# Metal tracked chassis for teaching robots

**Who and why**
- Training centres and university labs that run fleets of teaching robots and repair them in their own workshops.
- They need a bare, driven tank chassis with metal tracks. They add their own battery, motor drivers, controller and sensors.
- Learners drive it badly, so it will be stalled, bumped and taken apart often.

**Volume**
- 500 a year.

**Size and mass**
- At most 650 mm long, 350 mm wide and 130 mm high, to suit the storage racks.
- At most 4.5 kg without payload, so one person lifts it to the bench easily.

**Load and driving**
- Carries 5 kg on top, including the operator's battery and electronics.
- With that load:
  - at least 0.3 m/s on a level hard floor
  - pulls away up a 10° ramp
  - turns on the spot on a hard floor
  - climbs a 25 mm step.
- At least 15 mm free height between the tracks.
- Survives pushing against a wall until the drive stalls, and running into a wall at full speed with payload.

**Interfaces**
- Runs on 9 V DC from the operator's drivers.
- Reports travel and direction for each side, in steps of 2 mm or finer.
- A flat mounting area of at least 260 x 160 mm, free of raised screw heads, taking boards on M3 screws. Leads must be able to come up through it.

**Environment**
- Dry indoor floors, with dust and grit.

**Repair**
- Any wheel, drive motor or whole track can be changed with hand tools.
- A track can be opened and closed again repeatedly.
- Track wear can be taken up without new parts.

---

## What the floor asks of the drive

At the limits, 4.5 kg of chassis and 5 kg of payload weigh 93 N. I assume a rolling resistance of 0.2 for link tracks and a sideways friction of 0.4 on hard floor.

- **10° ramp:** 93 × (sin 10° + 0.2 × cos 10°) = 34.5 N in all.
- **Turning on the spot:** with 380 mm of track on the ground and tracks 260 mm apart, 93 × 0.2 / 2 + 0.4 × 93 × 380 / (4 × 260) = 23 N a side.

Turning is the harder case, and it sizes the motors.

## Layout

| Choice | Taken | Alternative | Why it loses |
|---|---|---|---|
| Motors | Four, 25 mm in diameter | Two of the same | 24 N at rated torque, against 34.5 N on the ramp |
| | | One stronger motor a side | The side's whole pull goes through one sprocket |
| Sprockets | Raised, inboard of the end wheels | At the track's ends | More wrap, but the motors must slide to set the tension, and wall hits land on the gearbox shafts |
| Side frames | Two half-length plates a side | One long plate | A bent nose costs ten wheels and two motors to strip, not five and one |
| Deck stiffness | 2 mm deck on two folded rails | Plain 3.5 mm deck | Similar stiffness, but the sheet gains 0.23 kg; the rails weigh under 0.05 kg |

Opposed motors fit end to end between the plates, with 78 mm left between their encoder caps.

Eight 46 mm road wheels a side stand mostly 55 mm apart. The gaps are at most 9 mm, little more than one link, so a sill edge cannot push a loop of track right through them.

## Sprocket torque and speed

A 20-tooth sprocket on a 7.7 mm pitch carries the pins at 24.6 mm radius. Each motor gives 0.29 N m rated and 0.93 N m stalled.

- **Pull:** 0.29 / 0.0246 = 11.8 N each, so 47 N in all and 23.6 N a side. Turning needs 0.28 N m a sprocket, so it fits only if the assumed friction is right.
- **Speed:** 150 rpm × 154 mm = 0.385 m/s free. On the level each motor gives about 0.11 N m, which leaves about 131 rpm, or 0.34 m/s.

The sprocket has no bearing of its own. Its coupling sits on the motor shaft, and the track's line is 25 mm outboard of the plate. That makes a motor change simple and leaves the gearbox's bush as a wearing part.

## Keeping the track on its teeth

The track bends only about 22° over each sprocket, against 18° a tooth. A sloping flank would lift it off. Each flank is therefore the arc that a knuckle sweeps about its neighbouring pin, and the teeth stand 2.9 mm beyond the pins, right through windows in the link. A link lies as a chord across the pins' circle, so midway between its pins the teeth reach 3.2 mm. The grousers reach 3.4 mm, so the tips stay about 0.2 mm below the tread.

Guide horns run outside the wheel discs, with 0.8 mm at the root, and inside the sprocket discs.

The idlers slide 1.5 mm each way in slots. Together they take up 11 mm of track, more than one link. Wear is taken up by sliding, then by removing a link and starting again.

## The nose behind the idler

With both motors of a side stalled, the track carries 76 N and turns about 140° round the rear idler: 2 × 76 × sin 70° = 142 N on the axle.

- **Plate:** 142 N × 26.5 mm over 13.7 × 3² / 6 mm³ gives 183 MPa in the bare section by the slot. The axle's wide foot spreads the load and lowers that to an estimated 165 MPa. Yield is typically about 190 MPa, but the sheet is guaranteed only about 160 MPa, so the nose must be widened or a higher yield certified. At rated pull the bare section sees 57 MPa. A 2 mm plate would yield at stall.
- **Axle:** at the journal's shoulder, 142 × 11.5 / 6.1 = 268 MPa, so it is bright C45 steel, which yields above 400 MPa.
- **Bearings:** 71 N each, within the static rating of a 4 x 9 mm ball bearing, about 200 N.

## Bridging a step

Held up only at the ends of its ground run, the loaded chassis bends at the gap between front and rear plates, with about 6 N m: 46.5 N × 190 mm, less half the chassis's weight, 22 N, at about 130 mm. The flat deck has 204 × 2³ / 12 = 136 mm⁴ and would sag about 6 mm. Each 10 mm deep rail adds about 280 mm⁴, and the sag falls to about 1.2 mm. The rails also line up the two plates of a side.

## Pieces and processes

| Piece | Material | Process | What it asks of the shape |
|---|---|---|---|
| Deck | 5052-H32, 2 mm | Laser | Flat, holes and slots free |
| Side plates | 5052-H32, 3 mm | Laser, brake | 3 mm inside bends, round reliefs; tab holes drilled after bending |
| Deck rails | 5052-H32, 2 mm | Laser, brake | Holes kept off the bend |
| Wheel discs, 20,000 a year | 5052-H32, 2 mm | Stamped, bore reamed | One outline for all wheels |
| Toothed discs, 4,000 | 5052-H32, 2 mm | Laser | Teeth and screw holes in one cut |
| Axles | C45 | Turned from hexagon bar | The bar's hexagon stays as the foot |
| Couplings | 6061-T6 | Turned, milled, tapped | One flat, one row of cross holes |
| Links, 150,000 | Zinc | Die-cast, pin holes drilled | Draft, parting on the pins' plane |
| Track pins | Stainless 304 | Headed wire | Tail riveted; one pin a track takes a clip |
| Encoder caps | PA6 | Moulded | Bead low enough to strip |
| Encoder boards | FR4 | Etched, placed | Tongue for the socket; room for a fuse on the motor's side |

Zinc fills the links' 1.2 mm ribs. The tracks are about half the chassis's mass, which the limit allows.

Bought parts are the motors, ball bearings, brass standoffs, screws, washers, clinch nuts, clips, magnets, sockets and resettable fuses.

## Feedback and leads

A four-pole magnet on the rotor and two Hall latches give 150 pulses a sprocket turn: 154 / 150 = 1.03 mm. One six-way socket a motor carries both power and signals. Its poles take 6.5 A, against 4.5 A stalled. Leads are tied to small holes beside each motor and rise through three 14 mm deck holes. None crosses a moving joint.

Each encoder board also carries a resettable fuse for its motor. In a cool room it holds 1.85 A and opens at 3.7 A, against 1.2 A at rated torque and 4.5 A stalled. A stall at part throttle can draw less than 3.7 A, so the fuse sits on the board's motor side, 1.3 mm from the can, whose heat lowers both figures. It closes again once the power is off and it has cooled.

## Assembly and service

1. Screw deck, plates and rails together; the captive nuts need no hand below.
2. Fit encoders to motors, motors to plates, and sprockets to shafts.
3. Bolt on the wheels, with a spanner on each axle's foot.
4. Lay each track round, close it with its clipped pin, and slide the idlers out until the top run sags 14.5 mm.

To change a wheel or motor, open the track first. A wheel then comes off with one M4 screw. A motor needs two set screws to free the sprocket, then two M3 screws, and is swapped together with its encoder board, which is soldered to it.

## Check against the brief

The model still lacks the sprung bumpers that this table calls for, so size and mass are judged without them.

| Target | Verdict |
|---|---|
| 500 a year | Met: dies only for links, pins, wheel discs and caps |
| 650 x 350 x 130 mm | Met: 549 x 311 x 115 mm, idlers fully out |
| 4.5 kg | Met by estimate: 4.12 kg |
| 5 kg payload | Met by calculation: bridging a step puts 6000 × 6.4 / 696 = 55 MPa on the rails, about a third of their guaranteed yield |
| 0.3 m/s loaded | Met by calculation: 0.34 m/s |
| 10° ramp | Met by calculation: 33 N needed at the estimated mass, 47 N rated |
| Turn on the spot | To be tested: 22 N a side of 23.6 N at the assumed friction; grippier floors exceed rated torque. If friction measured on the users' floors is higher, the motors need more rated torque |
| 25 mm step | To be tested; edges below 32 mm meet the sloping run, not the idler |
| 15 mm free height | Met: 19 mm under the plates |
| Stall against a wall | To be tested, once the noses or their sheet are stronger: axles hold by calculation, but the plates may yield; the sideways load on the gearbox bushes and the motors' heat are unproven. The bush load must be worked out against the motor maker's limit. A stalled motor makes 9 × 4.5 = 40.5 W of heat, so each has its own resettable fuse, seated where the motor's heat helps to open it. Before release a test must show that the fuse carries the turning current yet opens before a stall, at full or part throttle, can burn a hand or the winding; long turns on grippy floors may open it too |
| Full-speed wall hit | Missed: it can bend a nose, so plates are spares. Before release each end needs a sprung bumper, within the size and mass limits and clear of the 25 mm step, that meets the wall before the tracks do and leads the blow into the deck, past the noses. Its spring and arms have still to be worked out: they must take 0.5 × 9.5 × 0.385² = 0.7 J and the tracks' push, within 50 mm of added length at each end and 0.38 kg for both bumpers |
| 9 V | Met: the motors are 9 V types |
| 2 mm feedback | Met: 1.03 mm. Direction isn't shown yet: the two latches must sit 45° apart round the magnet, and the model doesn't place them |
| 260 x 160 mm mounting area, M3, leads | Met: 296 x 182 mm between screw heads |
| Dust and grit | To be tested: bearings are shielded, gearboxes unsealed |
| Hand-tool repair, reopening | Met; replacing a single link means filing off rivets |
| Wear take-up | Met: about 5.5 mm is left from the new setting, then a link comes out and the idlers start again |

Two more points stay open. Nothing holds the track down on the sprockets, so hard, steady shaking may make it skip; unless a loaded trial rules that out, each sprocket needs a keeper above the track. There is no brake: gear friction and shorted windings resist rolling back on a ramp, but don't lock it. A motor whose fuse has opened resists by its gears alone. The buyer has yet to say whether the chassis must stand on a ramp unattended; if so, it needs a brake.

design.py (build123d, millimetres) builds the pieces and their assembly, and ends with product, the parts list, where each made piece names the folder of its shop programs. Its other words: bodies: what moves as one, the first standing still; joins: how the copies of a body hold; joints: a tree, each at 0 in the pose drawn; loops: pins that close a linkage; couples: gears, screws, belts and cables; rolls: how it runs on the floor; cables: drawn only; order: each copy with the way it comes from, and how far; show: about six seconds of the product at work; along: threaded on before the wire is fixed; carries: the load of its use; yearly: how many are made in a year; spec: the ratings, loads, sizes and flows of such a product; drives: what moves each axis; tools: tool points with their payload. Part 1 of 2:

FILE: design.py
"""Four-motor tank chassis on die-cast link tracks. x is forward, y to the left, z up."""
import functools
from math import acos, asin, atan2, cos, degrees, dist, hypot, radians, sin, tan

from build123d import *


SHEET = 2.0  # deck, rails and all discs
PLATE_T = 3.0  # side plates: beside the axle a nose bears 60 MPa at rated pull, 165 if both motors stall (yield about 190)
M3_CLEAR, M4_CLEAR = 3.4, 4.3

# Track link: x from its own pin to the next, y from the line of the wheels, z toward the wheels
PITCH, LINKS = 7.7, 150
LINK_OUTER, LINK_INNER = -25.0, 20.0
KNUCKLE_R = 1.6
PIN_HOLE, PIN_HOLE_MOUTH, KNUCKLE_PLAY = 1.6, 1.9, 0.3  # drilled and countersunk
HOLE_SHIFT = 0.09  # takes up the pins' play, so that a taut track has the sprocket's pitch
KNUCKLE_SPLITS = (-21.1, -10.9, -6.5, -1.9, 1.9, 6.5, 10.9, 18.0)  # rear and front knuckles take turns
WEB_START = KNUCKLE_R + KNUCKLE_PLAY
GROUSER_W, GROUSER_H = 1.6, 3.4
GROUSER_X = PITCH - WEB_START - GROUSER_W / 2
RIB_W, RIB_H, RIB_YS = 1.2, 2.2, (-23.1, -17.8, -12.4, -8.7, -4.3, 0.0, 4.3, 8.7, 12.4, 19.0)
WINDOW_W = 3.0  # the sprocket's tooth stands right through the link; 3.6 wide at the pins
BUTTRESS_W, BUTTRESS_L = 5.6, 2.4
HORN_Y, HORN_H, HORN_ROOT, HORN_TIP, HORN_R = 12.1, 7.4, (3.6, 1.6), (2.4, 1.0), 1.0  # 0.8 clear of the wheels at the root
DRAFT, INNER_DRAFT = 3, 5

# Track pins: they run free in every knuckle, between a head and a riveted tail
PIN_D, PIN_GRIP = 1.4, LINK_INNER - LINK_OUTER
PIN_HEAD_D, PIN_HEAD_H, PIN_HEAD_EDGE = 2.4, 0.5, (0.3, 0.2)
PIN_TAIL_D, PIN_TAIL_H = 2.2, 0.5
PIN_POINT_D, PIN_POINT_L = 0.6, 0.8  # finds a knuckle that lies 0.5 off line
CLIP_D, CLIP_BORE, CLIP_T, CLIP_MOUTH = 3.0, 1.2, 0.3, 1.0  # DIN 6799 1.2, on the one joining pin of each track
CLIP_GROOVE_W, CLIP_COLLAR = 0.35, 0.6
CLIP_ROOM = 0.3  # between the link and the groove, so that the clip seats beside the widest casting
CLIP_GRIP = PIN_GRIP + CLIP_ROOM

# Wheels
WHEEL_D, WHEEL_GAP, WHEEL_SCREW_R = 46.0, 17.0, 8.5
WINDOW_R0, WINDOW_R1, WINDOW_ARC, WINDOW_CORNER = 11.0, 18.0, 72, 1.2
INDEX_R, INDEX_D, DISC_HOLE = 16.5, 3.0, 3.3
STANDOFF_AF = 4.7
STANDOFF_THREAD = 7.0
BEARING_BORE, BEARING_D, BEARING_W, BEARING_RING_D = 4.0, 9.0, 4.0, 5.6  # F684ZZ
BEARING_FLANGE_D, BEARING_FLANGE_W = 10.3, 1.0
HUB_BORE, HUB_EDGE = BEARING_D - 0.01, 0.2  # reamed N7 for the bearing's outer ring

# Sprockets
TEETH, SPROCKET_GAP, SPROCKET_SCREW_R = 20, 28.0, 9.5
PITCH_R = PITCH / 2 / sin(radians(180 / TEETH))
TIP_R, TIP_ROUND, SEAT_R, SEAT_FLAT = 27.5, 0.7, KNUCKLE_R + 0.1, 1.3  # the tips stand 2.9 above the pins; 1.4 teeth drive even a straight track

# Layout: x from the middle of the chassis, heights above the road wheels' axes
AXLE_Z = GROUSER_H + KNUCKLE_R + WHEEL_D / 2
ROAD_XS = (25.0, 80.0, 135.0, 190.0)
IDLER = (244.8, 29.0)  # as set for 14.5 mm of sag: 1.7 mm of spare track
MOTOR = (161.0, 47.0)
PLATE_Y, TRACK_Y = 105.0, 130.0  # the plates' outer faces, the line of the wheels
TAB_TOP = 82.0
DECK_Z = AXLE_Z + TAB_TOP
WHEEL_MID = TRACK_Y - PLATE_Y  # along the axles, from the plate

# Side plate
PLATE_BOTTOM, PLATE_TOP = -9.0, 75.5
TAB_XS, TAB_L, TAB_W, BEND_R = (84.0, 178.0), 46.0, 16.0, PLATE_T
TAB_HOLE_PITCH, TAB_HOLE_Y = 30.0, 94.0
TAB_HOLE = 3.1  # drilled after bending, close on the screws: a plate stands within 0.2 degrees of its rail
RELIEF_R = 4.0  # a round bend relief at the inner end of each tab
IDLER_TRAVEL = 1.5  # each way, in a slot under its washer: the two idlers take up 11 mm of track, more than a link
NOSE_R, NOSE_ROOT_H, NOSE_FILLET, CHIN_FILLET = 9.0, 50.0, 6.0, 20.0
TAIL_X, TAIL_H, TAIL_ROOT_H, TAIL_FILLET, TAIL_CORNER = 11.0, 11.0, 26.0, 15.0, 8.0
SLANT_XS, SLANT_H, SLANT_PITCH, SLANT_L, SLANT_W, SLANT_ANGLE = (103.5, 157.5, 207.0), 21.5, 8.0, 15.0, 3.0, 69
GRID_AT, GRID_PITCH, GRID_COUNT, GRID_D = (114.0, 56.0), 8.0, (6, 2), 3.0
MOTOR_HOLE = 7.3  # round the gearbox's boss

# Deck
DECK_L, DECK_W, DECK_CORNER, DECK_HOLE = 296.0, 204.0, 10.0, 3.6
CABLE_HOLE, CABLE_XS = 14.0, (-85.5, 0.0, 88.0)
END_X, END_SLOT_L = 138.0, 116.0
CORNER_SLOT_AT, CORNER_SLOT_L = (126.5, 82.0), 30.0
CROSS_SLOT_Y, CROSS_SLOT_L = 54.0, 40.0
ROW_XS = (TAB_XS[0] - TAB_HOLE_PITCH / 2, TAB_XS[0] + TAB_HOLE_PITCH / 2)
ROW_YS = (82.0, 70.0, 58.0)
MOUNT_HOLES = ((-124, 36), (-102, 14), (-69, 36), (-69, 14), (0, 16), (0, 57), (69, 17.5), (107, 17.5))  # each on both sides

# Deck rail: the angle under the deck that ties and lines up the two plates of a side. y outboard from its line of nuts
RAIL_L, RAIL_H = 2 * TAB_XS[0] + TAB_L, 10.0
RAIL_EDGE, RAIL_WAIST, RAIL_RAMP, RAIL_CORNER = 5.0, -1.0, 15.0, 2.0  # its flange's edge under the tabs, and between them
NUT_BODY, NUT_SHANK = (6.3, 1.5), (4.2, 0.9)  # self-clinching M3
RAIL_BEND = -NUT_SHANK[0] / 2 - 2 * SHEET  # where the bend starts

# Axle
AXLE_D, AXLE_SHOULDER_D = 7.0, 5.4  # the shoulder touches the inner ring only
JOURNAL_D = 3.96  # +-0.008; plated it is 4 e8, and slides in the bearings with 0.014 to 0.038 of play
FOOT_AF, FOOT_L = 10.0, 4.0  # the hexagon takes a spanner, and spreads the wheel's moment into the plate
WASHER = (9.0, 4.3, 0.8)  # ISO 7089 M4, over an idler's slot
BEARING_SPAN = WHEEL_GAP + 2 * SHEET + 2 * BEARING_FLANGE_W
SHOULDER_L = WHEEL_MID - BEARING_SPAN / 2
END_FLOAT = 0.3  # so that the end screw never loads the bearings
AXLE_L = SHOULDER_L + BEARING_SPAN + END_FLOAT
FOOT_FACE_D, FOOT_EDGE, LEAD_IN = 9.8, 1.0, 0.3
M4_TAP, END_TAP = (4.0, 7.5, 9.8), (2.5, 7.0, 8.6)  # thread, its depth, the drill's depth
TAP_DRILL, COARSE = {2.5: 2.05, 3.0: 2.5, 4.0: 3.3}, {2.5: 0.45, 3.0: 0.5, 4.0: 0.7}

# Gear motor, 25GA-370 face: z along the shaft from the face
GEARBOX_D, GEARBOX_L, CAN_D, CAN_L = 25.0, 21.0, 24.4, 31.0
BOSS_D, BOSS_L, MOTOR_SCREW_PITCH, MOTOR_THREAD = 7.0, 2.5, 17.0, 4.5
SHAFT_D, SHAFT_FLAT, SHAFT_L, SHAFT_INSIDE = 4.0, 3.5, 14.5, 12.0
REAR_BOSS_D, REAR_BOSS_L, ROTOR_SHAFT_D, ROTOR_TAIL = 6.4, 2.5, 2.0, 8.0
TAG_R, TAG_SIZE, TAG_L = 8.5, (0.5, 1.8), 5.0
CAN_TURN = 20  # of the can and its encoder, from the line of the face screws
MOTOR_TURNS = (0, 180, 0, 0)  # a motor fits either way round; both front sockets face the deck
GEAR_RATIO, SHAFT_PLAY = 75, 0.04
GEAR_ROOM, LAST_GEAR, PINION = (22.0, -5.0, -19.0), (14.0, -5.1, -8.0), (4.8, -12.1, -18.9)  # diameter, from, to
ROTOR_ROOM, ARMATURE, COMMUTATOR = (18.0, -24.0, -49.0), (17.2, -26.0, -42.0), (5.0, -42.0, -48.9)
CAN_END = -GEARBOX_L - CAN_L

# Coupling: z from its inner end
COUPLING_D, COUPLING_FLAT, COUPLING_START, COUPLING_EDGE = 10.0, 4.0, 0.8, 0.5
COUPLING_L = WHEEL_MID + SPROCKET_GAP / 2 - COUPLING_START
COUPLING_BORE_L = SHAFT_L - PLATE_T - COUPLING_START  # the shaft's end stops on the floor, which sets the teeth on the track's line
COUPLING_ROUGH_D, COUPLING_PILOT = 3.8, (2.5, 12.0)  # the flat-bottom drill before the boring bar; the pilot drill and its depth
SET_SCREW_D, SET_SCREW_L, SET_SCREW_ZS = 3.0, 5.0, (2.6, 6.4)
CUT_PLAY = 0.3  # round the coupling, in the inner toothed disc

# Encoder: z away from the motor
BOARD_D, BOARD_T, BOARD_HOLE, BOARD_TONGUE_W, BOARD_TONGUE_X = 24.0, 1.6, 3.0, 16.0, 16.0
TAG_HOLE = 2.1
SOCKET_PINS, SOCKET_PITCH, SOCKET_PIN_X, SOCKET_HOLE = 6, 2.5, 7.0, 1.2  # Molex Nano-Fit 105313
SOCKET_PEG_X, SOCKET_PEG_HOLE = 7.18, 1.7  # from its row of legs
SOCKET_SIZE, SOCKET_MOUTH = (8.5, 15.9, 4.8), 10.4
FUSE_SIZE, FUSE_X, FUSE_NOTCH_R = (5.4, 8.0, 1.2), -7.4, 0.5  # on the board's motor side, 1.3 from the can, whose heat helps to open it
MAGNET_D, MAGNET_T, MAGNET_HUB = 12.0, 2.5, (4.0, 1.3)
MAGNET_FLOOR = 0.6  # of its blind bore: it stops on the shaft's end, 0.9 above the Hall latches
CAP_D, CAP_L, CAP_EDGE, CAP_DRAFT = 27.0, 14.0, 1.0, 1.0
CAP_WALL, CAP_GRIP, CAP_LEDGE, CAP_FILLET = 1.3, 3.0, 0.3, 0.4
CAP_TIGHT = 0.1  # on the can's diameter
CAP_BEAD, CAP_BEAD_ARC = 0.35, 210  # it snaps behind the board, on with 20 N and off with 30, and ends short of the notch
CAP_BEAD_ZS = (3.2, 4.6, 4.9, 5.8)  # its lead-in starts, its crest from and to, its catch ends
CAP_NOTCH_W = BOARD_TONGUE_W + 0.6


def polar(r, angle, centre=(0, 0)):
    return centre[0] + r * cos(radians(angle)), centre[1] + r * sin(radians(angle))


def bearing_to(a, b):
    return degrees(atan2(b[1] - a[1], b[0] - a[0]))


# ---------------------------------------------------------------- frame
def deck_outline():
    with BuildSketch() as deck:
        RectangleRounded(DECK_L, DECK_W, DECK_CORNER)
        with Locations([(x, 0) for x in CABLE_XS]):
            Circle(CABLE_HOLE / 2, mode=Mode.SUBTRACT)
        holes = [*MOUNT_HOLES, *[(end * x, TAB_HOLE_Y) for end in (-1, 1) for x in (*ROW_XS, END_X)]]
        holes += [(-x, y) for x in ROW_XS for y in ROW_YS] + [(x, ROW_YS[0]) for x in ROW_XS]
        with Locations([(x, side * y) for x, y in holes for side in (-1, 1)]):
            Circle(DECK_HOLE / 2, mode=Mode.SUBTRACT)
        with GridLocations(2 * END_X, 0, 2, 1):
            SlotOverall(END_SLOT_L, DECK_HOLE, rotation=90, mode=Mode.SUBTRACT)
        with Locations([(x, side * CROSS_SLOT_Y) for x in ROW_XS for side in (-1, 1)]):
            SlotOverall(CROSS_SLOT_L, DECK_HOLE, rotation=90, mode=Mode.SUBTRACT)
        for end in (-1, 1):
            for side in (-1, 1):
                with Locations((end * CORNER_SLOT_AT[0], side * CORNER_SLOT_AT[1])):
                    SlotOverall(CORNER_SLOT_L, DECK_HOLE, rotation=-45 * end * side, mode=Mode.SUBTRACT)
    return deck.sketch


def make_deck():
    with BuildPart() as deck:
        extrude(deck_outline(), SHEET)
    return deck.part


BEND_START = TAB_TOP - PLATE_T - BEND_R
TAB_HOLE_XS = [x + way * TAB_HOLE_PITCH / 2 for x in TAB_XS for way in (-1, 1)]


def plate_outline(tab_end):
    """The side plate's web, its two tabs running up to tab_end."""
    back, front = TAB_XS[0] - TAB_L / 2, TAB_XS[1] + TAB_L / 2
    chin, nose_root, tail_root = (front, PLATE_BOTTOM), (front, NOSE_ROOT_H), (back, TAIL_ROOT_H)
    tail = [(TAIL_X, TAIL_H), (TAIL_X, PLATE_BOTTOM)]
    under = polar(NOSE_R, bearing_to(IDLER, chin) + degrees(acos(NOSE_R / dist(IDLER, chin))), IDLER)
    over = polar(NOSE_R, bearing_to(IDLER, nose_root) - degrees(acos(NOSE_R / dist(IDLER, nose_root))), IDLER)
    notch = [(front - TAB_L, tab_end), (front - TAB_L, PLATE_TOP), (back + TAB_L, PLATE_TOP), (back + TAB_L, tab_end)]
    with BuildSketch() as web:
        with BuildLine():
            Polyline(over, nose_root, (front, tab_end), *notch, (back, tab_end), tail_root, *tail, chin, under)
            ThreePointArc(under, polar(NOSE_R, 0, IDLER), over)
        make_face()
        for corner, radius in ((chin, CHIN_FILLET), (nose_root, NOSE_FILLET), (tail_root, TAIL_FILLET), *[(c, TAIL_CORNER) for c in tail]):
            fillet(web.vertices().sort_by_distance((*corner, 0))[0], radius)
        with Locations((back + TAB_L + RELIEF_R, PLATE_TOP), (front - TAB_L - RELIEF_R, PLATE_TOP)):
            Circle(RELIEF_R, mode=Mode.SUBTRACT)
        fillet(web.vertices().filter_by(lambda v: back + TAB_L + RELIEF_R < v.X < front - TAB_L - RELIEF_R), RELIEF_R)
        with Locations([(x, 0) for x in ROAD_XS]):
            Circle(M4_CLEAR / 2, mode=Mode.SUBTRACT)
        with Locations(IDLER):
            SlotCenterToCenter(2 * IDLER_TRAVEL, M4_CLEAR, mode=Mode.SUBTRACT)
        with Locations(MOTOR):
            Circle(MOTOR_HOLE / 2, mode=Mode.SUBTRACT)
            with GridLocations(MOTOR_SCREW_PITCH, 0, 2, 1):
                Circle(M3_CLEAR / 2, mode=Mode.SUBTRACT)
        with Locations([(x, SLANT_H) for x in SLANT_XS]):
            with GridLocations(SLANT_PITCH, 0, 3, 1):
                SlotOverall(SLANT_L, SLANT_W, rotation=SLANT_ANGLE, mode=Mode.SUBTRACT)
        with Locations(GRID_AT):
            with GridLocations(GRID_PITCH, GRID_PITCH, *GRID_COUNT):
                Circle(GRID_D / 2, mode=Mode.SUBTRACT)
    return web.sketch


def make_side_plate_a():
    """Front left and rear right. z = 0 is the outer face; the tabs point inboard, along +z."""
    bend = (BEND_START, PLATE_T + BEND_R)
    with BuildPart() as plate:
        extrude(plate_outline(BEND_START), PLATE_T, dir=(0, 0, 1))
        with BuildSketch([Plane.YZ.offset(x) for x in TAB_XS]):
            with Locations(bend):
                Circle(BEND_R + PLATE_T)
                Circle(BEND_R, mode=Mode.SUBTRACT)
                Rectangle(BEND_R + PLATE_T, BEND_R + PLATE_T, align=(Align.MIN, Align.MAX), mode=Mode.INTERSECT)
            with Locations((TAB_TOP, bend[1])):
                Rectangle(PLATE_T, TAB_W - bend[1], align=(Align.MAX, Align.MIN))
        extrude(amount=TAB_L / 2, both=True)
        with BuildSketch(Plane.XZ.offset(-TAB_TOP)):
            with Locations([(x, PLATE_Y - TAB_HOLE_Y) for x in TAB_HOLE_XS]):
                Circle(TAB_HOLE / 2)
        extrude(amount=PLATE_T, mode=Mode.SUBTRACT)
    return plate.part


def make_side_plate_b():
    """Front right and rear left."""
    with BuildPart() as plate:
        add(mirror(make_side_plate_a(), Plane.YZ, mode=Mode.PRIVATE))
    return plate.part


RAIL_NUT_XS = [end * x for end in (-1, 1) for x in ROW_XS]


def rail_outline(leg_end):
    """The rail's flange, running inboard to leg_end."""
    seat = RAIL_L / 2 - TAB_L
    half = [(RAIL_L / 2, leg_end), (RAIL_L / 2, RAIL_EDGE), (seat, RAIL_EDGE), (seat - RAIL_RAMP, RAIL_WAIST)]
    with BuildSketch() as flange:
        Polygon(*half, *[(-x, y) for x, y in half[::-1]], align=None)
        fillet(flange.vertices().filter_by(lambda v: v.Y > RAIL_BEND + 1), RAIL_CORNER)
        with Locations([(x, 0) for x in RAIL_NUT_XS]):
            Circle(NUT_SHANK[0] / 2, mode=Mode.SUBTRACT)
    return flange.sketch


def make_deck_rail():
    """z = 0 bears under the tabs; the leg points along +z."""
    outer = 2 * SHEET
    with BuildPart() as rail:
        extrude(rail_outline(RAIL_BEND), SHEET, dir=(0, 0, 1))
        with BuildSketch(Plane.YZ):
            with Locations((RAIL_BEND, outer)):
                Circle(outer)
                Circle(outer - SHEET, mode=Mode.SUBTRACT)
                Rectangle(outer, outer, align=(Align.MAX, Align.MAX), mode=Mode.INTERSECT)
            with Locations((RAIL_BEND - outer, outer)):
                Rectangle(SHEET, RAIL_H - outer, align=(Align.MIN, Align.MIN))
        extrude(amount=RAIL_L / 2, both=True)
    return rail.part


# ---------------------------------------------------------------- wheels and sprockets
def disc_openings(screw_r):
    """Three windows, a screw hole in each spoke, and the index hole that lines two discs up."""
    with BuildSketch() as window:
        Circle(WINDOW_R1)
        Circle(WINDOW_R0, mode=Mode.SUBTRACT)
        Polygon((0, 0), polar(2 * WINDOW_R1, -WINDOW_ARC / 2), polar(2 * WINDOW_R1, WINDOW_ARC / 2), align=None, mode=Mode.INTERSECT)
        fillet(window.vertices(), WINDOW_CORNER)
    with BuildSketch() as openings:
        with PolarLocations(0, 3, 60):
            add(window.sketch)
        with PolarLocations(screw_r, 3):
            Circle(DISC_HOLE / 2)
        with Locations((INDEX_R, 0)):
            Circle(INDEX_D / 2)
    return openings.sketch


def make_wheel_disc():
    openings = disc_openings(WHEEL_SCREW_R)
    with BuildPart() as disc:
        with BuildSketch():
            Circle(WHEEL_D / 2)
            add(openings, mode=Mode.SUBTRACT)
        extrude(amount=SHEET)
        with Locations((0, 0, SHEET)):
            CounterSinkHole(HUB_BORE / 2, BEARING_D / 2 + HUB_EDGE, counter_sink_angle=90)
    return disc.part


def toothed_outline():
    """A flat-bottomed seat for each knuckle, one on +x. Each flank is the arc that a knuckle sweeps about the pin before it,
    so it meets a pulling link square and has no slope to lift it."""
    half, flank_r = 180 / TEETH, PITCH - SEAT_R
    seat = polar(PITCH_R, degrees(asin(SEAT_FLAT / 2 / PITCH_R)))
    pivot = polar(PITCH_R, bearing_to((0, 0), seat) + 2 * half)
    tip_r, reach = TIP_R - TIP_ROUND, flank_r - TIP_ROUND
    corner = polar(tip_r, bearing_to((0, 0), pivot) - degrees(acos((PITCH_R**2 + tip_r**2 - reach**2) / (2 * PITCH_R * tip_r))))
    flank = [polar(SEAT_R, 180, seat), polar(SEAT_R, bearing_to(seat, pivot), seat),
             polar(flank_r, bearing_to(pivot, corner), pivot), polar(TIP_R, bearing_to((0, 0), corner))]

    def side_of(tooth, way):
        return [polar(hypot(*point), 2 * half * tooth + way * bearing_to((0, 0), point)) for point in flank]

    with BuildSketch() as teeth:
        with BuildLine():
            for k in range(TEETH):
                rising, falling = side_of(k, 1), side_of(k + 1, -1)[::-1]
                Line(side_of(k, -1)[0], rising[0])
                tooth = [*rising, *falling]
                for a, b, radius in zip(tooth, tooth[1:], (SEAT_R, -flank_r, -TIP_ROUND, -TIP_R, -TIP_ROUND, -flank_r, SEAT_R)):
                    RadiusArc(a, b, radius)
        make_face()
    return teeth.sketch


def make_outer_toothed_disc():
    outline, openings = toothed_outline(), disc_openings(SPROCKET_SCREW_R)
    with BuildPart() as disc:
        with BuildSketch():
            add(outline)
            add(openings, mode=Mode.SUBTRACT)
            Circle(M4_CLEAR / 2, mode=Mode.SUBTRACT)
        extrude(amount=SHEET)
    return disc.part


def make_inner_toothed_disc():
    """Its D hole takes the torque from the coupling's flat."""
    outline, openings = toothed_outline(), disc_openings(SPROCKET_SCREW_R)
    with BuildSketch() as d_hole:
        Circle((COUPLING_D + CUT_PLAY) / 2)
        with Locations((COUPLING_FLAT + CUT_PLAY / 2, 0)):
            Rectangle(COUPLING_D, COUPLING_D, align=(Align.MIN, Align.CENTER), mode=Mode.SUBTRACT)
    with BuildPart() as disc:
        with BuildSketch():
            add(outline)
            add([openings, d_hole.sketch], mode=Mode.SUBTRACT)
        extrude(amount=SHEET)
    return disc.part


def drilled(d, depth):
    """Half the section of a drilled hole with its 118 degree point, as (r, depth)."""
    return [(d / 2, depth), (0, depth + d / 2 / tan(radians(59)))]


def tapped(d, thread, depth):
    return [(d / 2, 0), (d / 2, thread), (TAP_DRILL[d] / 2, thread), *drilled(TAP_DRILL[d], depth)]


def make_axle():
    """Turned from hexagon bar. z = 0 butts against the side plate."""
    r, journal, edge = AXLE_D / 2, JOURNAL_D / 2, (AXLE_D - AXLE_SHOULDER_D) / 2
    face, corner = FOOT_FACE_D / 2, FOOT_FACE_D / 2 + FOOT_EDGE
    outside = [(face, 0), (corner, FOOT_EDGE), (corner, FOOT_L - FOOT_EDGE), (face, FOOT_L), (r, FOOT_L), (r, SHOULDER_L - edge), (r - edge, SHOULDER_L),
               (journal, SHOULDER_L), (journal, AXLE_L - LEAD_IN), (journal - LEAD_IN, AXLE_L)]
    with BuildPart() as axle:
        with BuildSketch(Plane.XZ):
            Polygon(*outside, *[(x, AXLE_L - z) for x, z in tapped(*END_TAP)], *tapped(*M4_TAP)[::-1], align=None)
        revolve(axis=Axis.Z)
        with BuildSketch():
            RegularPolygon(FOOT_AF / 2, 6, major_radius=False)
        extrude(amount=AXLE_L, mode=Mode.INTERSECT)
    return axle.part


def make_coupling():
    """Bored for the 25GA's 4 mm D shaft. The set screws come from -x; the flat on +x drives the inner toothed disc."""
    r, bore, edge = COUPLING_D / 2, SHAFT_D / 2, COUPLING_EDGE
    outside = [(r - edge, 0), (r, edge), (r, COUPLING_L - edge), (r - edge, COUPLING_L)]
    socket = [(bore + LEAD_IN, 0), (bore, LEAD_IN), (bore, COUPLING_BORE_L), (COUPLING_PILOT[0] / 2, COUPLING_BORE_L), *drilled(*COUPLING_PILOT)]
    with BuildPart() as coupling:
        with BuildSketch(Plane.XZ):
            Polygon(*outside, *[(x, COUPLING_L - z) for x, z in tapped(*M4_TAP)], *socket[::-1], align=None)
        revolve(axis=Axis.Z)
        with Locations((COUPLING_FLAT, 0, 0)):
            Box(r, COUPLING_D, COUPLING_L, align=(Align.MIN, Align.CENTER, Align.MIN), mode=Mode.SUBTRACT)
        with BuildSketch(Plane.YZ):
            with Locations([(0, z) for z in SET_SCREW_ZS]):
                Circle(SET_SCREW_D / 2)
        extrude(amount=-r, mode=Mode.SUBTRACT)
    return coupling.part


# ---------------------------------------------------------------- track
def knuckle_bands(row):
    """From and to, across the link, of the rear (0) or front (1) knuckles."""
    edges = [LINK_OUTER - KNUCKLE_PLAY / 2, *KNUCKLE_SPLITS, LINK_INNER + KNUCKLE_PLAY / 2]
    return [(a + KNUCKLE_PLAY / 2, b - KNUCKLE_PLAY / 2) for a, b in zip(edges, edges[1:])][row::2]


WINDOW_YS = [way * (SPROCKET_GAP + SHEET) / 2 for way in (-1, 1)]

PIN_HOLE_XS = (HOLE_SHIFT, PITCH - HOLE_SHIFT)
PIN_HOLE_ENDS = [(bands[0][0], bands[-1][1]) for bands in map(knuckle_bands, (0, 1))]  # the outer faces of each row


def window_cores():
    """The two windows for the sprocket's teeth; each ends at the round back of a front knuckle, which the tooth pushes."""
    pin, lean = (PITCH, 0), GROUSER_H * tan(radians(INNER_DRAFT))
    back, crown = polar(KNUCKLE_R, 180, pin), polar(KNUCKLE_R, 110, pin)
    run_out = polar(1, 20, crown)
    with BuildPart() as cores:
        with BuildSketch(Plane.XY.offset(-GROUSER_H)):
            with Locations([(PITCH, y) for y in WINDOW_YS]):
                Rectangle(2 * PITCH, WINDOW_W)
        extrude(amount=GROUSER_H + HORN_H, taper=-INNER_DRAFT)
        with BuildSketch(Plane.XZ):
            with BuildLine():
                Polyline(crown, run_out, (1, run_out[1]), (1 + 2 * lean, -GROUSER_H), (back[0] - lean, -GROUSER_H), back)
                RadiusArc(back, crown, KNUCKLE_R)
            make_face()
        extrude(amount=-LINK_OUTER, both=True, mode=Mode.INTERSECT)
    return cores.part


def link_casting():
    """Zinc die casting, parted on the plane of its pins."""
    width, middle = LINK_INNER - LINK_OUTER, (LINK_INNER + LINK_OUTER) / 2
    cores = window_cores()
    with BuildPart() as link:
        # Knuckles, drafted both ways from the parting
        with BuildSketch():
            for row, x in enumerate((0, PITCH)):
                for a, b in knuckle_bands(row):
                    with Locations((x, (a + b) / 2)):
                        Rectangle(2 * (PITCH - GROUSER_X), b - a)
        extrude(amount=KNUCKLE_R, both=True, taper=DRAFT)
        with BuildSketch(Plane.XZ):
            with Locations((PITCH / 2, 0)):
                SlotCenterToCenter(PITCH, 2 * KNUCKLE_R)
        extrude(amount=width, both=True, mode=Mode.INTERSECT)
        # The web that the wheels run on, and the grouser
        with BuildSketch():
            with Locations((PITCH / 2, middle)):
                Rectangle(PITCH - 2 * WEB_START, width)
        extrude(amount=KNUCKLE_R, taper=DRAFT)
        with BuildSketch():
            with Locations((GROUSER_X, middle)):
                Rectangle(GROUSER_W, width)
        extrude(amount=-GROUSER_H, taper=DRAFT)
        # Tread ribs
        with BuildSketch():
            with Locations([((WEB_START + GROUSER_X) / 2, y) for y in RIB_YS]):
                Rectangle(GROUSER_X - WEB_START, RIB_W)
        extrude(amount=-RIB_H, taper=DRAFT)
        # Buttresses carry the grouser round the tooth windows
        with BuildSketch():
            with Locations([(GROUSER_X, y) for y in WINDOW_YS]):
                Rectangle(BUTTRESS_L, BUTTRESS_W, align=(Align.MIN, Align.CENTER))
        extrude(amount=-GROUSER_H, taper=DRAFT)
        add(cores, mode=Mode.SUBTRACT)
        # Guide horns, outside the wheels' discs
        for way in (-1, 1):
            for z, size in ((KNUCKLE_R, HORN_ROOT), (HORN_H, HORN_TIP)):
                with BuildSketch(Plane.XY.offset(z)):
                    with Locations((PITCH / 2, way * HORN_Y)):
                        Rectangle(*size)
            loft(ruled=True)
        fillet(link.edges().group_by(Axis.Z)[-1].filter_by(Axis.Y), HORN_R)
    return link.part


def make_track_link():
    casting, r, mouth = link_casting(), PIN_HOLE / 2, PIN_HOLE_MOUTH / 2
    with BuildPart() as link:
        add(casting)
        for x, (start, end) in zip(PIN_HOLE_XS, PIN_HOLE_ENDS):
            with BuildSketch():
                with Locations((x, 0)):
                    Polygon((0, start), (mouth, start), (r, start + mouth - r), (r, end - mouth + r), (mouth, end), (0, end), align=None)
            revolve(axis=Axis((x, 0, 0), (0, 1, 0)), mode=Mode.SUBTRACT)
    return link.part


def pin_head(d, height):
    """Half the section of a head, from its bearing face."""
    return [(d / 2, 0), (d / 2, height - PIN_HEAD_EDGE[1]), (d / 2 - PIN_HEAD_EDGE[0], height), (0, height)]


def pin_point(start):
    return [(0, -start - PIN_POINT_L), (PIN_POINT_D / 2, -start - PIN_POINT_L), (PIN_D / 2, -start)]


def pin_of(tail):
    """z = 0 is under the head."""
    with BuildPart() as pin:
        with BuildSketch(Plane.XZ):
            Polygon(*tail, (PIN_D / 2, 0), *pin_head(PIN_HEAD_D, PIN_HEAD_H), align=None)
        revolve(axis=Axis.Z)
    return pin.part


def make_track_pin():
    """As set: its point is spun into a second head."""
    return pin_of([*[(r, -PIN_GRIP - z) for r, z in pin_head(PIN_TAIL_D, PIN_TAIL_H)[::-1]], (PIN_D / 2, -PIN_GRIP)])


def make_joining_pin():
    """Shuts the track, and comes out again: an E-clip sits in its groove."""
    r, root, end = PIN_D / 2, CLIP_BORE / 2, CLIP_GRIP + CLIP_GROOVE_W
    return pin_of([*pin_point(end + CLIP_COLLAR), (r, -end), (root, -end), (root, -CLIP_GRIP), (r, -CLIP_GRIP)])


# ---------------------------------------------------------------- encoder
SOCKET_YS = [(k - (SOCKET_PINS - 1) / 2) * SOCKET_PITCH for k in range(SOCKET_PINS)]


def board_outline():
    with BuildSketch() as outline:
        Circle(BOARD_D / 2)
        Rectangle(BOARD_TONGUE_X, BOARD_TONGUE_W, align=(Align.MIN, Align.CENTER))
        fillet(outline.vertices().filter_by(lambda v: abs(v.Y) > 1), 1)
        Circle(BOARD_HOLE / 2, mode=Mode.SUBTRACT)
    return outline.sketch


def make_encoder_board():
    with BuildPart() as board:
        extrude(board_outline(), BOARD_T)
        with GridLocations(0, 2 * TAG_R, 1, 2):
            Hole(TAG_HOLE / 2)
        with Locations([(SOCKET_PIN_X, y) for y in SOCKET_YS]):
            Hole(SOCKET_HOLE / 2)
        with Locations([(SOCKET_PIN_X + SOCKET_PEG_X, SOCKET_YS[k]) for k in (0, -1)]):
            Hole(SOCKET_PEG_HOLE / 2)
    return board.part


def cap_outside():
    with BuildPart() as outside:
        with BuildSketch():
            Circle(CAP_D / 2)
        extrude(amount=CAP_L, taper=CAP_DRAFT)
        fillet(outside.edges().sort_by(Axis.Z)[-1], CAP_EDGE)
    return outside.part


def cap_rooms():
    """The skirt springs on the motor's can; the board's rim lies between a bead and a ledge; the socket stands out through the notch."""
    skirt, bead, room = (CAN_D - CAP_TIGHT) / 2, BOARD_D / 2 - CAP_BEAD, BOARD_D / 2 - CAP_LEDGE
    ledge, floor = CAP_GRIP + REAR_BOSS_L + BOARD_T, CAP_L - CAP_WALL
    notch_top = ledge + SOCKET_SIZE[2] + 0.3
    with BuildPart() as rooms:
        with BuildSketch(Plane.XZ):
            Polygon((0, 0), (skirt + LEAD_IN, 0), (skirt, 2 * LEAD_IN), (skirt, ledge), (room, ledge),
                    (room - (floor - ledge) * tan(radians(CAP_DRAFT)), floor), (0, floor), align=None)
        revolve(axis=Axis.Z)
        fillet(rooms.edges().sort_by(Axis.Z)[-1], CAP_FILLET)
        with BuildSketch(Plane.XZ.rotated((0, 0, 180 - CAP_BEAD_ARC / 2))):
            Polygon(*zip((CAN_D / 2, bead, bead, CAN_D / 2), CAP_BEAD_ZS), align=None)
        revolve(axis=Axis.Z, revolution_arc=CAP_BEAD_ARC, mode=Mode.SUBTRACT)
        with BuildSketch(Plane.YZ) as notch:
            Trapezoid(CAP_NOTCH_W + 2 * notch_top * tan(radians(DRAFT)), notch_top, 90 - DRAFT, align=(Align.CENTER, Align.MIN))
            fillet(notch.vertices().group_by(Axis.Y)[-1], CAP_FILLET)
        extrude(amount=CAP_D)
    return rooms.part


def make_encoder_cap():
    """It snaps on and off by hand. z = 0 is the rim."""
    outside, rooms = cap_outside(), cap_rooms()
    with BuildPart() as cap:
        add(outside)
        add(rooms, mode=Mode.SUBTRACT)
    return cap.part


# ---------------------------------------------------------------- bought parts
UP, DOWN = (Align.CENTER, Align.CENTER, Align.MIN), (Align.CENTER, Align.CENTER, Align.MAX)


def drums(*sizes):
    """Plain rounds on the z axis, each as diameter, from and to."""
    with BuildPart() as rounds:
        for d, top, bottom in sizes:
            with Locations((0, 0, top)):
                Cylinder(d / 2, top - bottom, align=DOWN)
    return rounds.part


def make_gear_motor():
    """Gearbox, can with its magnets, and end bell with two solder tags."""
    rooms = drums(GEAR_ROOM, ROTOR_ROOM, (SHAFT_D + SHAFT_PLAY, BOSS_L, GEAR_ROOM[1]))
    with BuildPart() as motor:
        Cylinder(GEARBOX_D / 2, GEARBOX_L, align=DOWN)
        chamfer(motor.edges().filter_by(GeomType.CIRCLE), 0.25)
        Cylinder(BOSS_D / 2, BOSS_L, align=UP)
        chamfer(motor.edges().sort_by(Axis.Z)[-1], 0.4)
        with Locations((0, 0, -GEARBOX_L)):
            Cylinder(CAN_D / 2, CAN_L, align=DOWN)
        with Locations((0, 0, CAN_END)):
            Cylinder(REAR_BOSS_D / 2, REAR_BOSS_L, align=DOWN)
            with PolarLocations(TAG_R, 2, 90 + CAN_TURN):
                Box(*TAG_SIZE, TAG_L, align=DOWN)
        add(rooms, mode=Mode.SUBTRACT)
        Hole((ROTOR_SHAFT_D + SHAFT_PLAY) / 2)
        with GridLocations(MOTOR_SCREW_PITCH, 0, 2, 1):
            Hole(3 / 2, MOTOR_THREAD)
    return motor.part


def make_output_shaft():
    rounds = drums((SHAFT_D - 0.02, SHAFT_L, -SHAFT_INSIDE), LAST_GEAR)
    with BuildPart() as shaft:
        add(rounds)
        chamfer(shaft.edges().sort_by(Axis.Z)[-1], 0.3)
        with Locations((SHAFT_D / 2 - SHAFT_FLAT, 0, BOSS_L + 0.5)):
            Box(SHAFT_D, SHAFT_D, SHAFT_L, align=(Align.MAX, Align.CENTER, Align.MIN), mode=Mode.SUBTRACT)
    return shaft.part


def make_motor_rotor():
    """Pinion, armature and commutator on a shaft that stands out at the rear for the encoder."""
    rounds = drums((ROTOR_SHAFT_D, PINION[1], CAN_END - ROTOR_TAIL), PINION, ARMATURE, COMMUTATOR)
    with BuildPart() as rotor:
        add(rounds)
        chamfer(rotor.edges().sort_by(Axis.Z)[0], 0.2)
    return rotor.part


def make_magnet():
    """Ferrite bonded in nylon, which gives on the shaft. z = 0 is the floor of its bore."""
    bore, hub, under = ROTOR_SHAFT_D / 2 - 0.02, MAGNET_HUB[0] / 2, MAGNET_FLOOR - MAGNET_T
    mouth = under - MAGNET_HUB[1]
    with BuildPart() as magnet:
        with BuildSketch(Plane.XZ):
            Polygon((0, 0), (bore, 0), (bore, mouth + LEAD_IN), (bore + LEAD_IN, mouth), (hub, mouth), (hub, under),
                    (MAGNET_D / 2, under), (MAGNET_D / 2, MAGNET_FLOOR), (0, MAGNET_FLOOR), align=None)
        revolve(axis=Axis.Z)
    return magnet.part


def make_socket():
    """Molex Nano-Fit 105313: z = 0 on the board, the row of legs on the y axis, the keyed mouth toward +x."""
    length, width, height = SOCKET_SIZE
    leg, tail, wall, depth = 0.6, 2.8, 0.7, 6.5
    with BuildPart() as socket:
        with Locations((SOCKET_MOUTH, 0, height / 2)):
            Box(length, width, height, align=(Align.MAX, Align.CENTER, Align.CENTER))
            Box(depth, width - 2 * wall, height - 2 * wall, align=(Align.MAX, Align.CENTER, Align.CENTER), mode=Mode.SUBTRACT)
            Box(depth / 2, SOCKET_PITCH, height, align=(Align.MAX, Align.CENTER, Align.MIN), mode=Mode.SUBTRACT)
        with Locations([(0, y, height / 2) for y in SOCKET_YS]):
            Box(leg, leg, height / 2 + tail, align=DOWN)
            Box(SOCKET_PEG_X, leg, leg, align=(Align.MIN, Align.CENTER, Align.MAX))
        with Locations([(SOCKET_PEG_X, SOCKET_YS[k]) for k in (0, -1)]):
            Cylinder(SOCKET_PEG_HOLE / 2 - 0.05, tail, align=DOWN)
    return socket.part


def make_fuse():
    """Flat resettable fuse, size 2920. z = 0 on the board."""
    with BuildPart() as fuse:
        Box(*FUSE_SIZE, align=UP)
        with GridLocations(0, FUSE_SIZE[1], 1, 2):
            Hole(FUSE_NOTCH_R)
    return fuse.part


def make_bearing_outer():
    """z = 0 is the face of the flange that bears on the disc."""
    with BuildPart() as ring:
        Cylinder(BEARING_FLANGE_D / 2, BEARING_FLANGE_W, align=UP)
        Cylinder(BEARING_D / 2, BEARING_W - BEARING_FLANGE_W, align=DOWN)
        Hole(BEARING_RING_D / 2 + 0.025)
    return ring.part


def make_bearing_inner():
    with BuildPart() as ring:
        with Locations((0, 0, BEARING_FLANGE_W)):
            Cylinder(BEARING_RING_D / 2, BEARING_W, align=DOWN)
        Hole(BEARING_BORE / 2)
    return ring.part


def make_standoff(length):
    with BuildPart() as standoff:
        with BuildSketch():
            RegularPolygon(STANDOFF_AF / 2, 6, major_radius=False, rotation=30)
        extrude(amount=length)
        with Locations((0, 0, 0), (0, 0, length)):
            Hole(3 / 2, STANDOFF_THREAD)
    return standoff.part


def make_cap_screw(d, length):
    """ISO 4762."""
    head, key = {3: (5.5, 2.5), 4: (7.0, 3.0)}[d]
    with BuildPart() as screw:
        Cylinder(head / 2, d, align=UP)
        Cylinder(d / 2, length, align=DOWN)
        chamfer([screw.edges().sort_by(Axis.Z)[k] for k in (0, -1)], d / 10)
        with BuildSketch(Plane.XY.offset(d)):
            RegularPolygon(key / 2, 6, major_radius=False)
        extrude(amount=-0.55 * d, mode=Mode.SUBTRACT)
    return screw.part


def make_end_screw():
    """ISO 7045 M2.5x6."""
    d, length, head, height = 2.5, 6, 5.0, 2.1
    with BuildPart() as screw:
        Cylinder(head / 2, height, align=UP)
        fillet(screw.edges().sort_by(Axis.Z)[-1], height / 2)
        Cylinder(d / 2, length, align=DOWN)
        chamfer(screw.edges().sort_by(Axis.Z)[0], 0.3)
        with Locations([Location((0, 0, height), (0, 0, turn)) for turn in (0, 90)]):
            Box(d, d / 5, height / 2, align=DOWN, mode=Mode.SUBTRACT)
    return screw.part


def make_motor_screw():
    """ISO 7380 M3x6: too short to reach the gears, and low enough for the set screws to pass over it."""
    d, length, head, height, key = 3, 6, 5.7, 1.65, 2.0
    with BuildPart() as screw:
        with BuildSketch(Plane.XZ):
            with BuildLine():
                Polyline((key * 0.6, height), (0, height), (0, -length), (d / 2 - 0.36, -length), (d / 2, 0.36 - length), (d / 2, 0), (head / 2, 0), (head / 2, 0.25))
                RadiusArc((head / 2, 0.25), (key * 0.6, height), -d)
            make_face()
        revolve(axis=Axis.Z)
        with BuildSketch(Plane.XY.offset(height)):
            RegularPolygon(key / 2, 6, major_radius=False)
        extrude(amount=-1.1, mode=Mode.SUBTRACT)
    return screw.part


def make_set_screw(d, length):
    """ISO 4026."""
    with BuildPart() as screw:
        Cylinder(d / 2, length, align=DOWN)
        chamfer(screw.edges().sort_by(Axis.Z)[0], 0.36)
        with BuildSketch():
            RegularPolygon(d / 4, 6, major_radius=False)
        extrude(amount=-d / 2, mode=Mode.SUBTRACT)
    return screw.part


def make_nut():
    """Self-clinching M3. z = 0 bears on the sheet."""
    with BuildPart() as nut:
        Cylinder(NUT_BODY[0] / 2, NUT_BODY[1], align=UP)
        Cylinder(NUT_SHANK[0] / 2, NUT_SHANK[1], align=DOWN)
        Hole(3 / 2)
    return nut.part


def make_washer():
    with BuildPart() as washer:
        Cylinder(WASHER[0] / 2, WASHER[2], align=UP)
        Hole(WASHER[1] / 2)
    return washer.part


def make_clip():
    """DIN 6799 1.2, open toward +y."""
    with BuildPart() as clip:
        Cylinder(CLIP_D / 2, CLIP_T, align=DOWN)
        Hole(CLIP_BORE / 2)
        Box(CLIP_MOUTH, CLIP_D, CLIP_T, align=(Align.CENTER, Align.MIN, Align.MAX), mode=Mode.SUBTRACT)
    return clip.part


# ---------------------------------------------------------------- the run of the track, in x and z
WRAP_R = hypot(WHEEL_D / 2 + KNUCKLE_R, PITCH / 2)  # of the pins on a plain wheel
RAMP_R = WRAP_R + 0.4  # where the track leaves the ground


def half_run(sag_r):
    """The pins' line from under the middle of the chassis, round the +x end, to the bottom of the sag, as closely spaced points."""
    circles = [((ROAD_XS[-1], AXLE_Z), RAMP_R), ((IDLER[0], AXLE_Z + IDLER[1]), WRAP_R), ((MOTOR[0], AXLE_Z + MOTOR[1]), PITCH_R)]
    leave = [(bearing_to(a, b) - degrees(acos((ra - rb) / dist(a, b))) + 90) % 360 - 90 for (a, ra), (b, rb) in zip(circles, circles[1:])]
    sag = degrees(asin(MOTOR[0] / (sag_r + PITCH_R)))
    angles = [-degrees(asin((AXLE_Z - GROUSER_H) / RAMP_R)), *leave, 90 + sag]
    arcs = [(centre, r, a, b) for (centre, r), a, b in zip(circles, angles, angles[1:])]
    arcs.append((polar(sag_r + PITCH_R, 90 + sag, circles[-1][0]), sag_r, sag - 90, -90))
    return [(0, GROUSER_H)] + [polar(r, a + (b - a) * k / 60, centre) for centre, r, a, b in arcs for k in range(61)]


def stepped(line, start, count):
    """Pins along a line, one pitch apart as the crow flies."""
    pins, k = [start], 1
    while len(pins) <= count:
        while dist(pins[-1], line[k]) < PITCH:
            k += 1
        (px, pz), (ax, az), (bx, bz) = pins[-1], line[k - 1], line[k]
        length = hypot(bx - ax, bz - az)
        ux, uz = (bx - ax) / length, (bz - az) / length
        along = (px - ax) * ux + (pz - az) * uz
        reach = along + (PITCH**2 - dist((px, pz), (ax, az)) ** 2 + along**2) ** 0.5
        pins.append((ax + ux * reach, az + uz * reach))
    return pins


@functools.cache
def track_pins(start):
    """All pins of a track whose first pin lies on the ground at x = start. The sag takes up the slack."""
    tight, slack = 5000.0, 300.0
    for _ in range(40):
        sag_r = (tight + slack) / 2
        half = half_run(sag_r)
        loop = [(start, GROUSER_H), *half[1:], *[(-x, z) for x, z in half[-2:0:-1]], half[1]]
        pins = stepped(loop, loop[0], LINKS)
        tight, slack = (sag_r, slack) if pins[-1][0] > start else (tight, sag_r)
    return pins[:-1]


def link_angles(start):
    pins = track_pins(start)
    return [bearing_to(a, b) for a, b in zip(pins, pins[1:] + pins[:1])]


def hinge_angles(start):
    """How far each link is bent inward from the one before it."""
    angles = link_angles(start)
    return [(angles[n] - angles[n - 1] + 180) % 360 - 180 for n in range(LINKS)]


def sprocket_angle(end):
    """The sprocket at that end stands with a seat under the pin that lies highest on it, and its set screws upward."""
    centre = (end * MOTOR[0], AXLE_Z + MOTOR[1])
    return bearing_to(centre, min(track_pins(0), key=lambda pin: dist(pin, polar(PITCH_R, 90, centre)))) + 180


# ---------------------------------------------------------------- places
# The left side is the right side turned half round about z.
SIDES = {"right": Rot(0, 0, 0), "left": Rot(0, 0, 180)}
FORWARD = {"right": 1, "left": -1}  # along each side's own x
CORNERS = [(side, end) for side in SIDES for end in (-1, 1)]
FIRST_PIN = 22 * PITCH  # each track's first link lies at the front of its ground run
JOINING_LINK = {"right": 53, "left": 97}  # counted from 0; each lies in the middle of its top run, where the clip is in reach
FLIP = Rot(180, 0, 0)
WHEEL_SPOTS = [(-IDLER[0], IDLER[1]), *[(-x, 0) for x in ROAD_XS[::-1]], *[(x, 0) for x in ROAD_XS], IDLER]
SPOKE_ANGLES = (70, 5, 30, 40, 15, 50, 40, 20, 105, 60)


def station(side, x, height, turn=0):
    """On the outer face of a side plate, z pointing outboard."""
    return SIDES[side] * Pos(x, -PLATE_Y, AXLE_Z + height) * Rot(90, 0, 0) * Rot(0, 0, turn)


def faces_of(place, gap):
    """The outer faces of a pair of discs, inboard first, z pointing away from the pair."""
    return [place * Pos(0, 0, WHEEL_MID - gap / 2 - SHEET) * FLIP, place * Pos(0, 0, WHEEL_MID + gap / 2 + SHEET)]


def round_of(place, r):
    return [place * Rot(0, 0, 120 * k) * Pos(r, 0, 0) for k in range(3)]


def link_places(side):
    start = FORWARD[side] * FIRST_PIN
    return [SIDES[side] * Pos(x, -TRACK_Y, z) * Rot(0, -angle, 0) for (x, z), angle in zip(track_pins(start), link_angles(start))]


def pin_place(link):
    return link * Pos(0, LINK_OUTER, 0) * Rot(90, 0, 0)

if __name__ == "__main__":
    axles = [station(side, *spot) for side in SIDES for spot in WHEEL_SPOTS]
    wheels = [place * Rot(0, 0, turn) for place, turn in zip(axles, 2 * SPOKE_ANGLES)]
    wheel_faces = [face for place in wheels for face in faces_of(place, WHEEL_GAP)]
    sprockets = [station(side, end * MOTOR[0], MOTOR[1], sprocket_angle(end)) for side, end in CORNERS]
    sprocket_faces = [face for place in sprockets for face in faces_of(place, SPROCKET_GAP)]
    motors = [station(side, end * MOTOR[0], MOTOR[1], turn) * Pos(0, 0, -PLATE_T) for (side, end), turn in zip(CORNERS, MOTOR_TURNS)]
    encoders = [place * Pos(0, 0, CAN_END) * Rot(0, 0, CAN_TURN) * FLIP for place in motors]
    axle_seats = [place * Pos(0, 0, -PLATE_T) * FLIP for place in axles]
    washered = [height > 0 for _, height in 2 * WHEEL_SPOTS]
    rails = [turn * Pos(0, -TAB_HOLE_Y, DECK_Z - PLATE_T) * FLIP for turn in SIDES.values()]
    nuts = [place * Pos(x, 0, SHEET) for place in rails for x in RAIL_NUT_XS]
    links = [place for side in SIDES for place in link_places(side)]
    riveted = [pin_place(place) for side in SIDES for n, place in enumerate(link_places(side)) if n != JOINING_LINK[side]]
    joining = [pin_place(link_places(side)[n]) for side, n in JOINING_LINK.items()]

    plate_a, plate_b, wheel_disc, axle = make_side_plate_a(), make_side_plate_b(), make_wheel_disc(), make_axle()
    inner_disc, outer_disc, coupling = make_inner_toothed_disc(), make_outer_toothed_disc(), make_coupling()
    link, pin, board, cap = make_track_link(), make_track_pin(), make_encoder_board(), make_encoder_cap()
    motor, shaft, rotor, magnet, socket = make_gear_motor(), make_output_shaft(), make_motor_rotor(), make_magnet(), make_socket()
    outer_ring, inner_ring, short_standoff, long_standoff = make_bearing_outer(), make_bearing_inner(), make_standoff(WHEEL_GAP), make_standoff(SPROCKET_GAP)
    m3_screw, m4_screw, motor_screw, end_screw = make_cap_screw(3, 8), make_cap_screw(4, 8), make_motor_screw(), make_end_screw()
    set_screw, deck_screw, nut = make_set_screw(SET_SCREW_D, SET_SCREW_L), make_cap_screw(3, 10), make_nut()
    rail, washer, joining_pin, clip, fuse = make_deck_rail(), make_washer(), make_joining_pin(), make_clip(), make_fuse()

    assembly = Compound(children=[
        Pos(0, 0, DECK_Z) * make_deck(),  # Deck-1
        *[station(side, 0, 0) * Rot(0, 180, 0) * plate_a for side in SIDES],  # Side plate A
        *[station(side, 0, 0) * Rot(0, 180, 0) * plate_b for side in SIDES],  # Side plate B
        *[place * rail for place in rails],  # Deck rail
        *[place * Pos(0, 0, -2 * SHEET - PLATE_T) * FLIP * deck_screw for place in nuts],  # Deck screw
        *[place * nut for place in nuts],  # Deck nut
        *[place * axle for place in axles],  # Axle
        *[place * washer for place, idler in zip(axle_seats, washered) if idler],  # Idler washer
        *[place * Pos(0, 0, WASHER[2] if idler else 0) * m4_screw for place, idler in zip(axle_seats, washered)],  # Axle screw
        *[place * Pos(0, 0, AXLE_L) * end_screw for place in axles],  # End screw
        *[face * Pos(0, 0, -SHEET) * wheel_disc for face in wheel_faces],  # Wheel disc
        *[face * outer_ring for face in wheel_faces],  # Bearing outer ring
        *[face * inner_ring for face in wheel_faces],  # Bearing inner ring
        *[spot * Pos(0, 0, WHEEL_MID - WHEEL_GAP / 2) * short_standoff for place in wheels for spot in round_of(place, WHEEL_SCREW_R)],  # Short standoff
        *[spot * m3_screw for face in wheel_faces for spot in round_of(face, WHEEL_SCREW_R)],  # Wheel screw
        *[face * Pos(0, 0, -SHEET) * inner_disc for face in sprocket_faces[::2]],  # Inner toothed disc
        *[face * Pos(0, 0, -SHEET) * outer_disc for face in sprocket_faces[1::2]],  # Outer toothed disc
        *[spot * Pos(0, 0, WHEEL_MID - SPROCKET_GAP / 2) * long_standoff for place in sprockets for spot in round_of(place, SPROCKET_SCREW_R)],  # Long standoff
        *[spot * m3_screw for face in sprocket_faces for spot in round_of(face, SPROCKET_SCREW_R)],  # Sprocket screw
        *[place * Pos(0, 0, COUPLING_START) * coupling for place in sprockets],  # Coupling
        *[face * m4_screw for face in sprocket_faces[1::2]],  # Coupling screw
        *[place * Pos(SHAFT_D / 2 - SHAFT_FLAT - SET_SCREW_L, 0, COUPLING_START + z) * Rot(0, -90, 0) * set_screw for place in sprockets for z in SET_SCREW_ZS],  # Set screw
        *[place * motor for place in motors],  # Gear motor
        *[place * Pos(0, 0, -PLATE_T) * shaft for place in sprockets],  # Output shaft
        *[place * rotor for place in motors],  # Motor rotor
        *[place * Pos(way * MOTOR_SCREW_PITCH / 2, 0, PLATE_T) * motor_screw for place in motors for way in (-1, 1)],  # Motor screw
        *[place * Pos(0, 0, REAR_BOSS_L) * board for place in encoders],  # Encoder board
        *[place * Pos(SOCKET_PIN_X, 0, REAR_BOSS_L + BOARD_T) * socket for place in encoders],  # Encoder socket
        *[place * Pos(FUSE_X, 0, REAR_BOSS_L) * FLIP * fuse for place in encoders],  # Motor fuse
        *[place * Pos(0, 0, ROTOR_TAIL) * magnet for place in encoders],  # Encoder magnet
        *[place * Pos(0, 0, -CAP_GRIP) * cap for place in encoders],  # Encoder cap
        *[place * link for place in links],  # Track link
        *[place * pin for place in riveted],  # Track pin
        *[place * joining_pin for place in joining],  # Joining pin
        *[place * Pos(0, 0, -CLIP_GRIP) * clip for place in joining],  # Pin clip
    ])

# ---------------------------------------------------------------- product
ANODISED, STEEL = "#d4d4d0 anodised aluminium", "stainless steel"
GEAR_MOTOR = "25GA-370 gear motor 9 V 11 W with 75:1 spur gearbox"
BEARING = "flanged ball bearing F684ZZ 4x9x4"


def standoff_entry(length, grams):
    threads = [{"male": False, "d": 3, "pitch": 0.5, "from": [0, 0, z], "to": [0, 0, z + way * STANDOFF_THREAD]} for z, way in ((0, 1), (length, -1))]
    return {"bought": f"brass hexagon standoff M3x{length:g}, female both ends", "material": "brass", "finish": "brass", "grams": grams, "threads": threads}


pieces = {
    "Deck": {"folder": "deck", "material": "aluminium 5052-H32", "finish": ANODISED},
    "Side plate A": {"folder": "side_plate_a", "material": "aluminium 5052-H32", "finish": ANODISED},
    "Side plate B": {"folder": "side_plate_b", "material": "aluminium 5052-H32", "finish": ANODISED},
    "Deck rail": {"folder": "deck_rail", "material": "aluminium 5052-H32", "finish": ANODISED},
    "Wheel disc": {"folder": "wheel_disc", "material": "aluminium 5052-H32", "finish": ANODISED},
    "Inner toothed disc": {"folder": "inner_toothed_disc", "material": "aluminium 5052-H32", "finish": ANODISED},
    "Outer toothed disc": {"folder": "outer_toothed_disc", "material": "aluminium 5052-H32", "finish": ANODISED},
    "Axle": {"folder": "axle", "material": "steel C45", "finish": "nickel"},
    "Coupling": {"folder": "coupling", "material": "aluminium 6061-T6", "finish": "aluminium"},
    "Track link": {"folder": "track_link", "material": "zinc", "finish": "nickel"},
    "Track pin": {"folder": "track_pin", "material": "stainless steel 304", "finish": STEEL, "set": True},
    "Joining pin": {"folder": "joining_pin", "material": "stainless steel 304", "finish": STEEL},
    "Encoder board": {"folder": "encoder_board", "material": "FR4", "finish": "green"},
    "Encoder cap": {"folder": "encoder_cap", "material": "PA6", "finish": "black plastic"},
    "Gear motor": {"bought": GEAR_MOTOR, "material": "steel", "finish": "zinc steel", "grams": 68,
                   "threads": [{"male": False, "d": 3, "pitch": 0.5, "from": [way * MOTOR_SCREW_PITCH / 2, 0, 0], "to": [way * MOTOR_SCREW_PITCH / 2, 0, -MOTOR_THREAD]} for way in (-1, 1)]},
    "Output shaft": {"bought": GEAR_MOTOR, "material": "steel", "finish": "steel", "grams": 5.5},
    "Motor rotor": {"bought": GEAR_MOTOR, "material": "steel", "finish": "steel", "grams": 21},
    "Encoder magnet": {"bought": "four-pole encoder disc 12x2.5 of nylon-bonded ferrite, with a hub for a 2 mm shaft", "material": "ferrite", "finish": "dark grey plastic", "grams": 1.1},
    "Encoder socket": {"bought": "Molex Nano-Fit 105313 six-way socket, 6.5 A", "material": "PA6", "finish": "white plastic", "grams": 0.9},
    "Motor fuse": {"bought": "flat resettable fuse size 2920, holds 1.85 A, opens at 3.7 A, 33 V", "material": "FR4", "finish": "black plastic", "grams": 0.15},
    "Bearing outer ring": {"bought": BEARING, "material": "bearing steel", "finish": "steel", "grams": 0.8},
    "Bearing inner ring": {"bought": BEARING, "material": "bearing steel", "finish": "steel", "grams": 0.3},
    "Short standoff": standoff_entry(WHEEL_GAP, 2.0),
    "Long standoff": standoff_entry(SPROCKET_GAP, 3.7),
    "Pin clip": {"bought": "E-clip DIN 6799 size 1.2", "material": "spring steel", "finish": "blackened steel", "grams": 0.01, "flexible": True},
    "Deck nut": {"bought": "CLINCH M3", "finish": "zinc steel"},
    "Idler washer": {"bought": "ISO7089 M4", "finish": STEEL},
    # All screws below go in with medium thread lock, which is not listed as a join
    "Deck screw": {"bought": "ISO4762 M3x10", "finish": STEEL},
    "Wheel screw": {"bought": "ISO4762 M3x8", "finish": STEEL},
    "Sprocket screw": {"bought": "ISO4762 M3x8", "finish": STEEL},
    "Axle screw": {"bought": "ISO4762 M4x8", "finish": STEEL},
    "Coupling screw": {"bought": "ISO4762 M4x8", "finish": STEEL},
    "End screw": {"bought": "ISO7045 M2.5x6", "finish": STEEL},
    "Motor screw": {"bought": "ISO7380 M3x6", "finish": STEEL},
    "Set screw": {"bought": "ISO4026 M3x5", "finish": "blackened steel"},
}


def copies(piece, k, each=1):
    """The copies of a piece in its k-th set."""
    return [f"{piece}-{k * each + n + 1}" for n in range(each)]


def xyz(place):
    return [round(v, 5) for v in place.position]


def outboard(place, way=1):
    return [round(way * v, 4) for v in Plane(place).z_dir]


def put(names, place, way, travel):
    return {"put": names, "from": outboard(place, way), "travel": travel}


def hinge(name, place):
    """An endless axis across the chassis; a positive turn goes with driving forward."""
    return {"name": name, "type": "hinge", "on": "frame", "moves": name, "at": xyz(place), "axis": [0, 1, 0]}


def corner_name(side, end):
    return f"{side} {'front' if end == FORWARD[side] else 'rear'}"


def wheel_name(side, n):
    x, height = WHEEL_SPOTS[n]
    return f"{corner_name(side, 1 if x > 0 else -1)} idler" if height else f"{side} road wheel {n}"


def link_on(side, x, height, angle):
    """The link that lies on the wheel or sprocket at x and height, at that angle from +x."""
    pins, spot = track_pins(FORWARD[side] * FIRST_PIN), polar(WRAP_R, angle, (x, AXLE_Z + height))
    n = min(range(LINKS), key=lambda n: sum(dist(pins[k % LINKS], spot) for k in (n, n + 1)))
    return copies("Track link", side == "left", LINKS)[n]


bodies, joints, joins, couples, drives, loops = {"frame": ["Deck-1"]}, [], [], [], [], []
order = [{"put": ["Deck-1"]}, {"put": [f"Side plate {hand}-{n}" for hand in "AB" for n in (1, 2)], "from": [0, 0, -1], "travel": 20}]
